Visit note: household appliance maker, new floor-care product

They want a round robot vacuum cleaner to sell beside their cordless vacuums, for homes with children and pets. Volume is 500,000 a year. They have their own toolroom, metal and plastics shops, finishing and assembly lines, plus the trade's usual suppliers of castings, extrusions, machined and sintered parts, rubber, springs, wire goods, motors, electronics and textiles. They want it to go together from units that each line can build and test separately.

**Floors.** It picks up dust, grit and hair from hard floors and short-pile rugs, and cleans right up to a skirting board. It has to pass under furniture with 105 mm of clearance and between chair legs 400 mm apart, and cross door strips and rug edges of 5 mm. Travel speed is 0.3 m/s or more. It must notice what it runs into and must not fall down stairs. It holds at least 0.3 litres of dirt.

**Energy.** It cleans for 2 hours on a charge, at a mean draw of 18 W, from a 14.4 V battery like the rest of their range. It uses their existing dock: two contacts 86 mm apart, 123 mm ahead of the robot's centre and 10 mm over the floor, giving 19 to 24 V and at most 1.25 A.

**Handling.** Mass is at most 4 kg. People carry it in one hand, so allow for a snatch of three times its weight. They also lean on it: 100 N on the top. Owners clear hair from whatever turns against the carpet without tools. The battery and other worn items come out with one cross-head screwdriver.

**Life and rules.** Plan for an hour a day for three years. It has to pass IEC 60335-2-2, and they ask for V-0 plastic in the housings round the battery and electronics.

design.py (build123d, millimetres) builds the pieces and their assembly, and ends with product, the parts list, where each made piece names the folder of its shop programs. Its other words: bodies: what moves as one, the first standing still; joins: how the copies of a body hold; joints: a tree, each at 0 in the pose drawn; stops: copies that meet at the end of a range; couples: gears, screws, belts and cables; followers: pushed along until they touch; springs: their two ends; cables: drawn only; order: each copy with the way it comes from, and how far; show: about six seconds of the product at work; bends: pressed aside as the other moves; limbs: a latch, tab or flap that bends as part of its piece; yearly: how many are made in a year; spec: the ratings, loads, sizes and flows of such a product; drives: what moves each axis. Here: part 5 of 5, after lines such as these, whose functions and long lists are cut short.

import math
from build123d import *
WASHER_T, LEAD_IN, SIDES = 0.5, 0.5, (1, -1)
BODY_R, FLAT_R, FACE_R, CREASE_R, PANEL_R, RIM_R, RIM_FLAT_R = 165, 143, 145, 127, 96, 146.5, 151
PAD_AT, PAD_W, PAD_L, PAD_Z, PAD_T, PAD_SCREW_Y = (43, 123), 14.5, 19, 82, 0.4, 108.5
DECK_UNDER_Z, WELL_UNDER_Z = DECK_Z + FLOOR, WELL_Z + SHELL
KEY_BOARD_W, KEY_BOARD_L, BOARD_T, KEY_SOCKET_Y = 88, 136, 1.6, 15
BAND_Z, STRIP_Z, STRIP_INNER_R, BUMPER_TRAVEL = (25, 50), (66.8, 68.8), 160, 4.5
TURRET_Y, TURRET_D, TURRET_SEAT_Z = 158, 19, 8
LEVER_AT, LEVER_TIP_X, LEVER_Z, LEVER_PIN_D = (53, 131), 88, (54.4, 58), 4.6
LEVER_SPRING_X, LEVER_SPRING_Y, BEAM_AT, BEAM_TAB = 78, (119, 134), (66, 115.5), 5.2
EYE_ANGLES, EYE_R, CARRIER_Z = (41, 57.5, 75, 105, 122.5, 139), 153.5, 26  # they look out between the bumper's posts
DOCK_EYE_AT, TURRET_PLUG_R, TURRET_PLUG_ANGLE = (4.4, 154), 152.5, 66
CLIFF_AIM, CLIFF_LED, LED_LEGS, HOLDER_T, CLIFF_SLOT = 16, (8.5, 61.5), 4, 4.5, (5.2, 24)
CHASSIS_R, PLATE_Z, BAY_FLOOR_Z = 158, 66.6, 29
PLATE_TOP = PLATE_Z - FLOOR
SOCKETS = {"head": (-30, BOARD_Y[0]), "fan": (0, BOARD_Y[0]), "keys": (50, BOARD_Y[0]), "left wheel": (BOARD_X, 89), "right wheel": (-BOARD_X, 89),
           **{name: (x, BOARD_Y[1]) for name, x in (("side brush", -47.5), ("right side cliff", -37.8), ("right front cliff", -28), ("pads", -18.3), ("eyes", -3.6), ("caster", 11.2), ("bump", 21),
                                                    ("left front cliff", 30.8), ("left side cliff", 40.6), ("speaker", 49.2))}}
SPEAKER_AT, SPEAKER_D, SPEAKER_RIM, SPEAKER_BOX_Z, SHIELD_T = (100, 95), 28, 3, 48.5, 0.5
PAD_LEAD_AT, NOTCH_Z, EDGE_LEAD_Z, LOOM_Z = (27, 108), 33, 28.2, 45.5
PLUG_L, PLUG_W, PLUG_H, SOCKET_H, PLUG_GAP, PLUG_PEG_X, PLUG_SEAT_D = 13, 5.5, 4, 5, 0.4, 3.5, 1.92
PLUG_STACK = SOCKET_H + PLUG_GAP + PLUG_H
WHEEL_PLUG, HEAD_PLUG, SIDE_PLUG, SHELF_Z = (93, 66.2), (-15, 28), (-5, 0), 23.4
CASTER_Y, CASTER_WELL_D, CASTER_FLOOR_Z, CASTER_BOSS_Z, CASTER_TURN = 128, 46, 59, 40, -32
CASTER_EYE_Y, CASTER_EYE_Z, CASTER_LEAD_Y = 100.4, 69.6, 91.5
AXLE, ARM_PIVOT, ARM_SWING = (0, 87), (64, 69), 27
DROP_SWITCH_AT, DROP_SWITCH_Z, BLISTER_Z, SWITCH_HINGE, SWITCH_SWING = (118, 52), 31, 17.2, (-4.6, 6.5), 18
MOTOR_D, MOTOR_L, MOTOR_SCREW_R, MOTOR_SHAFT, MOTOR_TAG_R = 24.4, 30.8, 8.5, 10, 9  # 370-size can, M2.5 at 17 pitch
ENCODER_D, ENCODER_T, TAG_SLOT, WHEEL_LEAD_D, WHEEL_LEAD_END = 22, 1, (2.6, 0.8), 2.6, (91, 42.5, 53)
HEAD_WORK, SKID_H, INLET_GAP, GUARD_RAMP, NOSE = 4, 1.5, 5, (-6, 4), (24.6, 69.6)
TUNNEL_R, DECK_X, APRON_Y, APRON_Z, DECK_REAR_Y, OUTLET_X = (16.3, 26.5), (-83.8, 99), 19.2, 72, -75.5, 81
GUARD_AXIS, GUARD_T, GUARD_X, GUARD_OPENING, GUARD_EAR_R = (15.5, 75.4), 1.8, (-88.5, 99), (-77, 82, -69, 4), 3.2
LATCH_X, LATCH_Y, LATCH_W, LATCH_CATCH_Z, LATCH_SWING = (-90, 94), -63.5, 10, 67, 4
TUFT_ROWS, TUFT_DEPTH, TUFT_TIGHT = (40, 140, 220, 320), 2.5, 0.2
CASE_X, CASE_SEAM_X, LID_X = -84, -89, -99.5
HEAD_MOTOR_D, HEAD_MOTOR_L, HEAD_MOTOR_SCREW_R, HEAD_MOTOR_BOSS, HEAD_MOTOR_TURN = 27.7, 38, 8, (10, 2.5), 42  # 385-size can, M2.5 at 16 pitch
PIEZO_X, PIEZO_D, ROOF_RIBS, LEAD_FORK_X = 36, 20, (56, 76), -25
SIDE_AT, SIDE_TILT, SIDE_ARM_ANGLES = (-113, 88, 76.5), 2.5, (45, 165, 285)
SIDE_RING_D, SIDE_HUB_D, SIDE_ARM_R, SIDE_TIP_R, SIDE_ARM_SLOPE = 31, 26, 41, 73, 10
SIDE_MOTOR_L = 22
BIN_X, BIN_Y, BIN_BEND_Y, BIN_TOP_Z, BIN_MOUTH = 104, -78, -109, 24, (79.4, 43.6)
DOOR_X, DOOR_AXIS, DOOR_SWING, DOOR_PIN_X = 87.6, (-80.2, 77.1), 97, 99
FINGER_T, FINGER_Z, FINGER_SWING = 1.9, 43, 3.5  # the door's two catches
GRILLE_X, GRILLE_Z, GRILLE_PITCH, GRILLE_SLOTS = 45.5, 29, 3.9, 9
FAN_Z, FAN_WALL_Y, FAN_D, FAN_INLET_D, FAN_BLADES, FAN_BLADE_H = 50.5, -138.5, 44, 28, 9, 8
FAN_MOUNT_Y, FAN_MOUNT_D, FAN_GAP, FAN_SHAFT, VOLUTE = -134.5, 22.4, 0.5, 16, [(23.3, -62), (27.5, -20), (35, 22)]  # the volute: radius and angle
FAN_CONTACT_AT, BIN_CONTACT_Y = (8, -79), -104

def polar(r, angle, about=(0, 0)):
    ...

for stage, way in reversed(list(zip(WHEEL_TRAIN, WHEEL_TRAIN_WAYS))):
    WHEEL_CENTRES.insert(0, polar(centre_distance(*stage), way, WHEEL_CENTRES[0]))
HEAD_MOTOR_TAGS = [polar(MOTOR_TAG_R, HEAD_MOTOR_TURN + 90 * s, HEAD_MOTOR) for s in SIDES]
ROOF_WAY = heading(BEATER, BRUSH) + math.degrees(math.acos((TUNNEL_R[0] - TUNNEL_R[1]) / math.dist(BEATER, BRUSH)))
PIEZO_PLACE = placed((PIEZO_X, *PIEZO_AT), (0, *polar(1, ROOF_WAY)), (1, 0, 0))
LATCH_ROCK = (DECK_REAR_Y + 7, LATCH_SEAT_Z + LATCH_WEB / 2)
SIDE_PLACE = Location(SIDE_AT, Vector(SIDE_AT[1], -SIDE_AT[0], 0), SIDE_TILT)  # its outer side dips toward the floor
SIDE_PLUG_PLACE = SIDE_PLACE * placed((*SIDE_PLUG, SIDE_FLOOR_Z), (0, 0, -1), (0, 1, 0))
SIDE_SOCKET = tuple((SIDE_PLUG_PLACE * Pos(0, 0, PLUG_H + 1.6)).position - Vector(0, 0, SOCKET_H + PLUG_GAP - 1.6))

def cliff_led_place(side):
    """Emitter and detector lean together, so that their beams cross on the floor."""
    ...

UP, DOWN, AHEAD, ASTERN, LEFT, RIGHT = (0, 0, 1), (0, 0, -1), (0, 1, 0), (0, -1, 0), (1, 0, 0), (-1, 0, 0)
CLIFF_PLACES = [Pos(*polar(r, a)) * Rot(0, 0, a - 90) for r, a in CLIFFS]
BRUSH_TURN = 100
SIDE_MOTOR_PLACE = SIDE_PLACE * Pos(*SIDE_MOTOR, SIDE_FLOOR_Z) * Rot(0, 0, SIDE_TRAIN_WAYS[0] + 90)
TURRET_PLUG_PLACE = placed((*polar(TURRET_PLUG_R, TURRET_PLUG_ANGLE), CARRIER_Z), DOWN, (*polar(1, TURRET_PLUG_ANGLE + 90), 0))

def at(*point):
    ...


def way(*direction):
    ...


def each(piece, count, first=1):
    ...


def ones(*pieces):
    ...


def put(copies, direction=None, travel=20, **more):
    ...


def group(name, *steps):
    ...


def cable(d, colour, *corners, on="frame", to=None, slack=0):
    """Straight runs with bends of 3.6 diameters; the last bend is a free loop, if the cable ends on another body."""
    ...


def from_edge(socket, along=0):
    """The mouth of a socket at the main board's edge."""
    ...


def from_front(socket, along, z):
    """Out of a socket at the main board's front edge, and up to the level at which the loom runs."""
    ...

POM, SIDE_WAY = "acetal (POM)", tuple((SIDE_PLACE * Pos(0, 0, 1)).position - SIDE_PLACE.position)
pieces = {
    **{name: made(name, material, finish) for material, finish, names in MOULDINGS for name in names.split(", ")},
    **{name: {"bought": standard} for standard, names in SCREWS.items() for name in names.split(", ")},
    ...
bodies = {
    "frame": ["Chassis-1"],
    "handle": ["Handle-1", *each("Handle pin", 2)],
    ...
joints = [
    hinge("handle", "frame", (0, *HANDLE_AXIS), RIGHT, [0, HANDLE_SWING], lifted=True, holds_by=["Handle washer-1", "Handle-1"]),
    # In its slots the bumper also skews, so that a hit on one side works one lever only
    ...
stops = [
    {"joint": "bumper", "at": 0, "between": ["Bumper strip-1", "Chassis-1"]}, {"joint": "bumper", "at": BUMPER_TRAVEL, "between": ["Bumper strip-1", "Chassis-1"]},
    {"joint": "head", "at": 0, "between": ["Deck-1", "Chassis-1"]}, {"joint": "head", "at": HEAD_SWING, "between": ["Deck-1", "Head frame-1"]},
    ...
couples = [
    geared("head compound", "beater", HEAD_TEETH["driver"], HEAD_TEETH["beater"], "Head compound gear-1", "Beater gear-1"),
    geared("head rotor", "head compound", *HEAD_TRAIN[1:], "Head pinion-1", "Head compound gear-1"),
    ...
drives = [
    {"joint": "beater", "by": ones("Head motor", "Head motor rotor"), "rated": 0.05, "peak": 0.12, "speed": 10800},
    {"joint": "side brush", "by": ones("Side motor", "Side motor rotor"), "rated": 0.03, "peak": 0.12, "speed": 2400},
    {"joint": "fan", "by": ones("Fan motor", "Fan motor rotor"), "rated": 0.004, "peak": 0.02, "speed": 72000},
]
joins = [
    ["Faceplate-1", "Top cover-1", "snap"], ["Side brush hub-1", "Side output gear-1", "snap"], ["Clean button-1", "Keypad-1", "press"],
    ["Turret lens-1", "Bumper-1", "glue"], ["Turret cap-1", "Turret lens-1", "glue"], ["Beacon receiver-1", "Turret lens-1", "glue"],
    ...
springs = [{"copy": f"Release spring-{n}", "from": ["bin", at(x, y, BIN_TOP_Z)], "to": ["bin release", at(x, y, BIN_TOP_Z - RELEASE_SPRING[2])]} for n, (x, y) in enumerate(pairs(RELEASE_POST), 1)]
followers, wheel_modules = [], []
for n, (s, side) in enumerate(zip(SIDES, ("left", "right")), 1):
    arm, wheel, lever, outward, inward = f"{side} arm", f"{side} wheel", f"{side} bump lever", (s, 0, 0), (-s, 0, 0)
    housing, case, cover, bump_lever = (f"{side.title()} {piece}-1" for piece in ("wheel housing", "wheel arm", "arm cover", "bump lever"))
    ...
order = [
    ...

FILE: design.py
    group("side module", put("Side brush case-1"), put("Gear pin-7", SIDE_WAY), put(ones("Side motor", "Side motor rotor"), tuple(-Vector(SIDE_WAY))), put(each("Side motor screw", 2), SIDE_WAY), put("Pinion-3", SIDE_WAY),
          put("Side compound gear-1", SIDE_WAY), put("Side output gear-1", SIDE_WAY), put("Side brush lid-1", SIDE_WAY), put("Lid screw-1", SIDE_WAY), put(["Lid screw-2", "Module plug-4"], tuple(-Vector(SIDE_WAY)))),
    group("side brush", put("Side brush hub-1"), put("Side brush arms-1", tuple(-Vector(SIDE_WAY))),
          *[put(f"Side bristles-{n}", tuple((SIDE_PLACE * Rot(0, 0, a) * Rot(0, -SIDE_ARM_SLOPE, 0) * Pos(1, 0, 0)).position - SIDE_PLACE.position)) for n, a in enumerate(SIDE_ARM_ANGLES, 1)]),
    group("beater", put("Roller shaft-1"), put("Beater-1", LEFT, 190), put("Drive peg-1", RIGHT), put("Beater bearing-1", LEFT)),
    group("bristle roller", put("Roller shaft-2"), put("Brush core-1", LEFT, 190), *[put(each("Bristle row", 2, 2 * k + 1), (0, *polar(1, BRUSH_TURN + a))) for k, a in enumerate(TUFT_ROWS)], put("Drive peg-2", RIGHT), put("Brush bearing-1", LEFT)),
    group("head drive", put("Gear case-1"), put(each("Head gear pin", 3), RIGHT), put(ones("Head motor", "Head motor rotor"), LEFT), put(each("Head motor screw", 2), RIGHT), put("Head pinion-1", RIGHT),
          put(["Beater gear-1", "Brush gear-1"], RIGHT), put("Idler gear-1", RIGHT), put("Idler gear-2", RIGHT), put("Head compound gear-1", RIGHT), put("Gear lid-1", RIGHT), put("Short case screw-1", RIGHT)),
    group("guard", put("Guard-1"), put([*each("Guard wire", 4), *each("Guard skid", 2), *each("Latch", 2)], UP, 30)),
    group("head", put("Deck-1"), put("Dirt sensor-1", (0, *polar(1, ROOF_WAY))), put("@beater", UP, 40), put("@bristle roller", UP, 50), put("@guard", UP, 30), put("Guard pin-1", RIGHT), put("Guard pin-2", LEFT),
          put("@head drive", RIGHT, 60), put(each("Case screw", 3), RIGHT), put("Head frame-1", UP, 70), put("Deck pin-1", LEFT), put("Deck pin-2", RIGHT), put("Module plug-3", DOWN)),
    group("fan", put("Fan housing-1"), put(ones("Fan motor", "Fan motor rotor"), AHEAD), put(each("Fan motor screw", 2), ASTERN), put("Impeller-1", ASTERN), put("Fan gasket-1", AHEAD)),
    group("filter", put("Filter frame-1"), put("Filter cloth-1", DOWN, 60)),
    group("floor", put("Bin floor-1"), put("Bin door-1", DOWN, 30), put("Door pin-1", LEFT, 25), put("Door pin-2", RIGHT, 25), put(ones("Door seal", "Bin lip"), AHEAD)),
    group("bin", put("Bin-1"), put(each("Bin contact", 2), DOWN), put(each("Bin contact screw", 2), DOWN), put(each("Release spring", 2), DOWN), put("Bin release-1", DOWN), put(each("Release washer", 2), UP, 50), put(each("Release screw", 2), UP, 50),
          put("Filter gasket-1", UP, 50), put("@fan", UP, 70), put("@filter", UP, 70), put("@floor", UP, 60), put(each("Bin screw", 6), UP, 30)),
    group("board", put("Main board-1"), put(each("Battery contact", 4), UP)),
    group("top", put("Top cover-1"), put(each("Fan contact", 2), UP), put(each("Fan contact screw", 2), UP),
          put("Key board-1", DOWN), put("Keypad-1", DOWN), put("Clean button-1", DOWN), put(each("Ring key", 2), DOWN), put("Centre panel-1", DOWN), put(each("Panel screw", 4), UP),
          put("Handle-1", DOWN), put(each("Handle washer", 2), DOWN), *[{"put": [f"Handle pin-{n}"], "path": [way(s * 16, 0, 0), way(0, 0, -15)]} for n, s in enumerate(SIDES, 1)]),
    group("eyes", put("Sensor carrier-1"), put([*each("Proximity sensor", 6), *each("Dock receiver", 2)], UP), put("Turret plug-1", DOWN)),
    group("turret cap", put("Turret cap-1"), put("Turret cone-1", UP)),
    group("bumper", put("Bumper-1"), put("Turret lens-1", DOWN), put("@turret cap", DOWN), put("Beacon receiver-1", UP), put("Bumper window-1", UP, 45)),
    put("Chassis-1"), put(each("Charging pad", 2), UP), put(each("Pad lug", 2), UP), put(each("Pad screw", 2), UP), put([f"@cliff sensor {n}" for n in range(1, 5)], UP),
    put([*each("Module socket", 4), "Caster sensor-1"], UP, 60),
    put(["Speaker-1", *each("Light barrier", 2)], DOWN, 50), put("Speaker housing-1", DOWN, 50), put([*each("Speaker screw", 2), *each("Barrier screw", 2)], DOWN, 50), put(["@left lever", "@right lever"], DOWN, 50),
    put(each("Lever washer", 2), DOWN, 50), put(each("Lever screw", 2), DOWN, 50),
    put("@eyes", DOWN, 40), put(each("Carrier screw", 2), DOWN),
    put("@board", DOWN, 30), put("Board shield-1", DOWN), put(each("Board screw", 4), DOWN),
    put(["@left wheel module", "@right wheel module"], UP, 70), put(each("Housing screw", 6), UP), put("@side module", SIDE_WAY, 50), put(each("Side case screw", 2), UP),
    put("@head", UP, 70), put(each("Frame screw", 4), UP), put("@bin", ASTERN, 100),
    put("@top", DOWN, 70), put(each("Top screw", 6), DOWN), put("Faceplate-1", DOWN), put("@bumper", DOWN, 70), put("Bumper strip-1", UP, 40), put(each("Strip screw", 10), UP),
    put("@caster", UP, 50), put("Battery-1", UP, 50), put("Bottom cover-1", UP, 70), put(each("Cover screw", 4), UP), put("@side brush", SIDE_WAY),
]

# Supply: the dock gives 19 to 24 V, 1.25 A through the two pads, their leads, a 2 A fuse and a diode to a BQ24650 charger, which runs without the processor:
#   it wakes and precharges a flat pack, holds 1.2 A and then 16.8 V, ends at 0.12 A, and stops if the pack's thermistor reads too hot or too cold.
#   Battery rail 14.4 V, 1.3 A running and 5 A fused, from the keyed pack through four spring contacts (plus, minus, thermistor, identity).
#   5 V, 0.3 A from a TPS54202 for the infrared emitters and the speaker's PAM8302; 3.3 V, 0.15 A from an AP2112K for the STM32 and the keys.
#   The sensors' 3.3 V, and the amplifier with it, is switched off in sleep, which leaves about 0.4 mA on the pack.
# Wheel motors: a DRV8871 each, limited to 0.7 A, which slips the tyre and spares the gears; Hall encoders: counter inputs; both by the wheel's five-core lead.
# Head motor: a DRV8871, limited to 1.9 A, with a shunt that senses a jam; dirt sensor: analogue input; both from the head socket.
# Side brush motor and fan motor: an AO3400, a freewheel diode, a shunt that senses a jam and a resettable fuse (0.2 and 0.75 A) each; the fan's leads are broken by the bin's sliding contacts.
# The wheel, head and side brush modules mate with their sockets as they drop in, and come out once the bottom cover is off.
# Every loom ends in a keyed plug at the main board's edge, and is plugged in while the top is open. Each cliff sensor and the caster's sensor has its own, which passes the slot in its seat;
#   the bump light barriers share one, and so do the carrier's proximity sensors and docking receivers. The pads' leads pass their slots by their ring terminals.
# The keys' ribbon and the fan's leads have service loops, and are plugged in with the top cover held 100 mm clear; the turret's lead is plugged in on the carrier as the bumper goes on.
# Stopping: any key, a drop switch (it opens 25 mm into the wheel's 31 mm of drop), a cliff, a bump, a jam or a caster that stands still makes the processor turn the drivers off.
#   At a cliff the drivers first brake the wheel motors; there is no other brake. No run goes faster than 0.3 m/s.
piezo, piezo_rim = (tuple((PIEZO_PLACE * Pos(x, 0, 1.1)).position) for x in (-5, PIEZO_D / 2 - 1.5))
on_turret_plug = lambda x: tuple((TURRET_PLUG_PLACE * Pos(x, 0, PLUG_H / 2)).position)
on_side_plug = lambda x, y: tuple((SIDE_PLUG_PLACE * Pos(x, y, PLUG_H / 2)).position)
in_socket, in_plug, loop_z = SOCKET_H / 2, PLUG_STACK - PLUG_H / 2, WELL_UNDER_Z + 2
head_plug = lambda along: (HEAD_PLUG[0] + along, HEAD_PLUG[1] - PLUG_W / 2, BAY_FLOOR_Z + in_plug)
keys_x, head_x = SOCKETS["keys"][0], SOCKETS["head"][0]
cables = [
    *[cable(1.2, "grey", from_edge("keys", d), (keys_x + d, 32, EDGE_LEAD_Z), *[(*p, loop_z) for p in ((keys_x + d, 26), (keys_x + d, 20.5 + d), (92 + d, 20.5 + d), (92 + d, 10 - d), (51.5, KEY_SOCKET_Y - d))],
            *[(x, KEY_SOCKET_Y - d, 14.4) for x in (51.5, KEY_BOARD_W / 2)]) for d in (-0.7, 0.7)],
    *[cable(1, colour, *from_front("speaker", s * 0.6, 39 - s), (58, 119, 39 - s), (SPEAKER_AT[0] + s * 4, SPEAKER_AT[1], 39 - s), (SPEAKER_AT[0] + s * 4, SPEAKER_AT[1], PLATE_TOP - 7)) for s, colour in zip(SIDES, ("white", "black"))],
    cable(1.2, "green", from_edge("eyes", 7), (3.4, 122, EDGE_LEAD_Z), (10, 139, 23), (42, 139, 23), (*polar(TURRET_PLUG_R - 10, TURRET_PLUG_ANGLE - 4), 23), on_turret_plug(-PLUG_L / 2 - 6), on_turret_plug(-PLUG_L / 2)),
    cable(1.2, "green", on_turret_plug(PLUG_L / 2 + 4), on_turret_plug(PLUG_L / 2 + 10), (22, 151, 22), (0, TURRET_Y - 2, 22), (0, TURRET_Y, TURRET_SEAT_Z + 4.5), to="bumper", slack=8),
    cable(1.2, "grey", *from_front("caster", 0, 40), (0, CASTER_LEAD_Y, 40), (0, CASTER_LEAD_Y, CASTER_EYE_Z + 3.5), (0, CASTER_EYE_Y - 3, CASTER_EYE_Z + 3.5)),
    *[cable(1.2, colour, from_edge("head", along), (head_x + along, HEAD_PLUG[1] - along / 2, BAY_FLOOR_Z + 2), (HEAD_PLUG[0] - PLUG_L / 2, HEAD_PLUG[1] - along / 2, BAY_FLOOR_Z + 2))
      for along, colour in ((-3, "black"), (-1, "red"), (1, "white"), (3, "black"))],
    cable(1.2, "white", head_plug(2), (HEAD_PLUG[0] + 2, 18, 35), (20, 20, 35), (piezo[0], 8, 56), piezo, to="head", slack=22),
    cable(1.2, "black", head_plug(4), (HEAD_PLUG[0] + 4, 19.5, 34), (33, 23, 33), (piezo_rim[0], 8, 56), piezo_rim, to="head", slack=22),
]
for n, (s, side, colour) in enumerate(zip(SIDES, ("left", "right"), ("red", "black"))):
    sided = lambda *corners: [(s * x, y, z) for x, y, z in corners]
    tag_y, tag_z = HEAD_MOTOR_TAGS[n]
    side_tag = lambda z: tuple((SIDE_MOTOR_PLACE * Pos(0, s * MOTOR_TAG_R, -SIDE_MOTOR_L - z)).position)
    (contact_x, contact_y), (plug_x, plug_y), (socket_x, socket_y, socket_z) = FAN_CONTACT_AT, WHEEL_PLUG, SIDE_SOCKET
    fan_tag_y = FAN_MOUNT_Y + MOTOR_L + 1.4
    cables += [
        cable(WHEEL_LEAD_D, "black", from_edge(f"{side} wheel"), *sided((plug_x, SOCKETS["left wheel"][1], EDGE_LEAD_Z), (plug_x, plug_y + PLUG_W / 2, SHELF_Z + in_socket))),
        cable(WHEEL_LEAD_D, "black", *sided((WHEEL_LEAD_END[0], plug_y - PLUG_W / 2, SHELF_Z + in_plug), (*WHEEL_LEAD_END[:2], SHELF_Z + in_plug), WHEEL_LEAD_END), to=f"{side} arm", slack=17.5),
        *[cable(1.2, "blue", *sided((plug_x + x, plug_y - PLUG_W / 2, SHELF_Z + in_plug), (plug_x + x, tag, SHELF_Z + in_plug), (DROP_SWITCH_AT[0] - 2.9, tag, DROP_SWITCH_Z + 2))) for x, tag in ((2, 56), (3.6, 57.6))],
        cable(1.4, colour, head_plug(-3 + s), (HEAD_PLUG[0] - 3 + s, 17 + s, 36), (3, 20, 35), (23, tag_y, tag_z), (CASE_X + HEAD_MOTOR_L + 2, tag_y, tag_z), to="head", slack=17),
        cable(1.2, colour, *from_front("side brush", s, 38), (-58, 119 - s, 38), (-104, 104 - s, 40), (socket_x + 12, socket_y + s, 46), (socket_x + 10, socket_y + s, socket_z + in_socket), (socket_x + PLUG_W / 2, socket_y + s, socket_z + in_socket)),
        cable(1, colour, on_side_plug(s, PLUG_W / 2), (-100.5, 93 + s, 59.5), (-100.5, 93 + s, 31), side_tag(8), side_tag(2.4)),
        cable(1.4, colour, from_edge("fan", s), (s, 32.5, EDGE_LEAD_Z), *[(*p, loop_z) for p in ((s, 28.5), (s, 21.5 - s), (s - 46, 21.5 - s), (s - 46, 10.8 + s / 2), (s, 10.8 + s / 2), (s, -67))], (s * (contact_x - 1), contact_y + 3, WELL_UNDER_Z + 1.1)),
        cable(1.2, colour, *sided((contact_x, BIN_CONTACT_Y - 5.1, 28), (contact_x, BIN_CONTACT_Y - 5.1, 32), (MOTOR_TAG_R, fan_tag_y, 37), (MOTOR_TAG_R, fan_tag_y, FAN_Z - 1)), on="bin"),
        cable(1.4, colour, *from_front("pads", s, 0)[:2], *sided((*PAD_LEAD_AT, 44), (*PAD_LEAD_AT, PLATE_Z + 1.6), (PAD_AT[0] - 8.5, PAD_SCREW_Y, PLATE_Z + 1.6))),
        cable(1.4, "orange", *from_front("bump", s, 42 + s), *sided((50, 119, 42), (*BEAM_AT, 42), (*BEAM_AT, LEVER_Z[1] - 5))),
        cable(1.2, "violet", *from_front("eyes", 5 * s, LOOM_Z - 1.5), *sided((8, 128, LOOM_Z - 1.5), (*DOCK_EYE_AT, LOOM_Z - 1.5), (*DOCK_EYE_AT, CARRIER_Z + 9))),
    ]
    for place, cliff, by in ((CLIFF_PLACES[0], "front", []), (CLIFF_PLACES[2], "side", [(48, 118), (88, 117), (132, 84)])):
        legs = [(place * cliff_led_place(t) * Pos(x, 0, -LED_LEGS)).position for t in SIDES for x in (1.1, -1.1)]
        for k, (leg, core) in enumerate(zip(legs, ("yellow", "black", "brown", "black"))):
            z = LOOM_Z - 0.8 + 0.8 * k
            cables.append(cable(0.8, core, *from_front(f"{side} {cliff} cliff", s * 1.25 * (1.5 - k), z), *sided(*[(*p, z) for p in (*by, (leg.X, leg.Y))], tuple(leg))))
    for k, (angle, by) in enumerate(zip(EYE_ANGLES, ([(30, 121), (80, 123)], [(28, 123)], []))):
        eye = polar(EYE_R - 1, angle)
        cables.append(cable(1.2, "violet", *from_front("eyes", s * (3.6 - 1.4 * k), LOOM_Z - 1.5), *sided(*[(*p, LOOM_Z - 1.5) for p in (*by, eye)], (*eye, CARRIER_Z + 9))))

product = {
    "name": "Round robot vacuum cleaner", "yearly": 500000, "pieces": pieces, "bodies": bodies, "joins": joins, "joints": joints, "stops": stops, "couples": couples,
    "followers": followers, "springs": springs, "drives": drives, "cables": cables, "order": order,
    "limbs": [{"name": f"{side} latch", "of": f"Latch-{n}", "box": [[-6, DECK_REAR_Y - 2, LATCH_CATCH_Z - 5], [6, LATCH_ROCK[0], 90]], "at": at(x, *LATCH_ROCK), "axis": way(*LEFT), "range": [0, LATCH_SWING]}
              for n, (side, x) in enumerate(zip(("right", "left"), LATCH_X), 1)]
    + [{"name": f"{side} door catch", "of": "Bin door-1", "box": [[s * DOOR_X - 2.5, BIN_Y - 6, BIN_TOP_Z], [s * DOOR_X + 2.5, BIN_Y + 1, FINGER_Z]],
        "at": at(s * (DOOR_X - FINGER_T / 2), BIN_Y, FINGER_Z), "axis": way(0, s, 0), "range": [0, FINGER_SWING]} for s, side in zip(SIDES, ("left", "right"))],
    "bends": [["Door seal-1", "Deck-1"], ["Bin lip-1", "Guard-1"]],
    "show": [
        {"move": {"left arm": ARM_SWING, "right arm": ARM_SWING, "head": HEAD_WORK, "caster": -CASTER_TURN}, "seconds": 1},
        {"move": {"left wheel": 540, "right wheel": 540, "caster roller": 1500, "beater": 1980, "side brush": -720, "fan": 3600}, "seconds": 2.2, "steady": True},
        {"move": {"bumper": BUMPER_TRAVEL, "left wheel": 570, "right wheel": 570, "beater": 2250, "side brush": -820, "fan": 4100}, "seconds": 0.3, "steady": True},
        {"move": {"bumper": 0, "left wheel": 800, "right wheel": 240, "caster": 120, "caster roller": 2400, "beater": 3600, "side brush": -1320, "fan": 6500}, "seconds": 1.5, "steady": True},
        {"move": {"left arm": 0, "right arm": 0, "head": 0}, "seconds": 1},
    ],
    "spec": {"grams": 3560, "volts": 14.4, "watts": 18, "run_hours": 2,
             "flows": [{"of": "air", "in": at(20, GUARD_OPENING[3] - 4, 82), "out": at(GRILLE_X - 10, -BODY_R + 10, GRILLE_Z + 4 * GRILLE_PITCH + 1), "bore": 1.5}]},
}
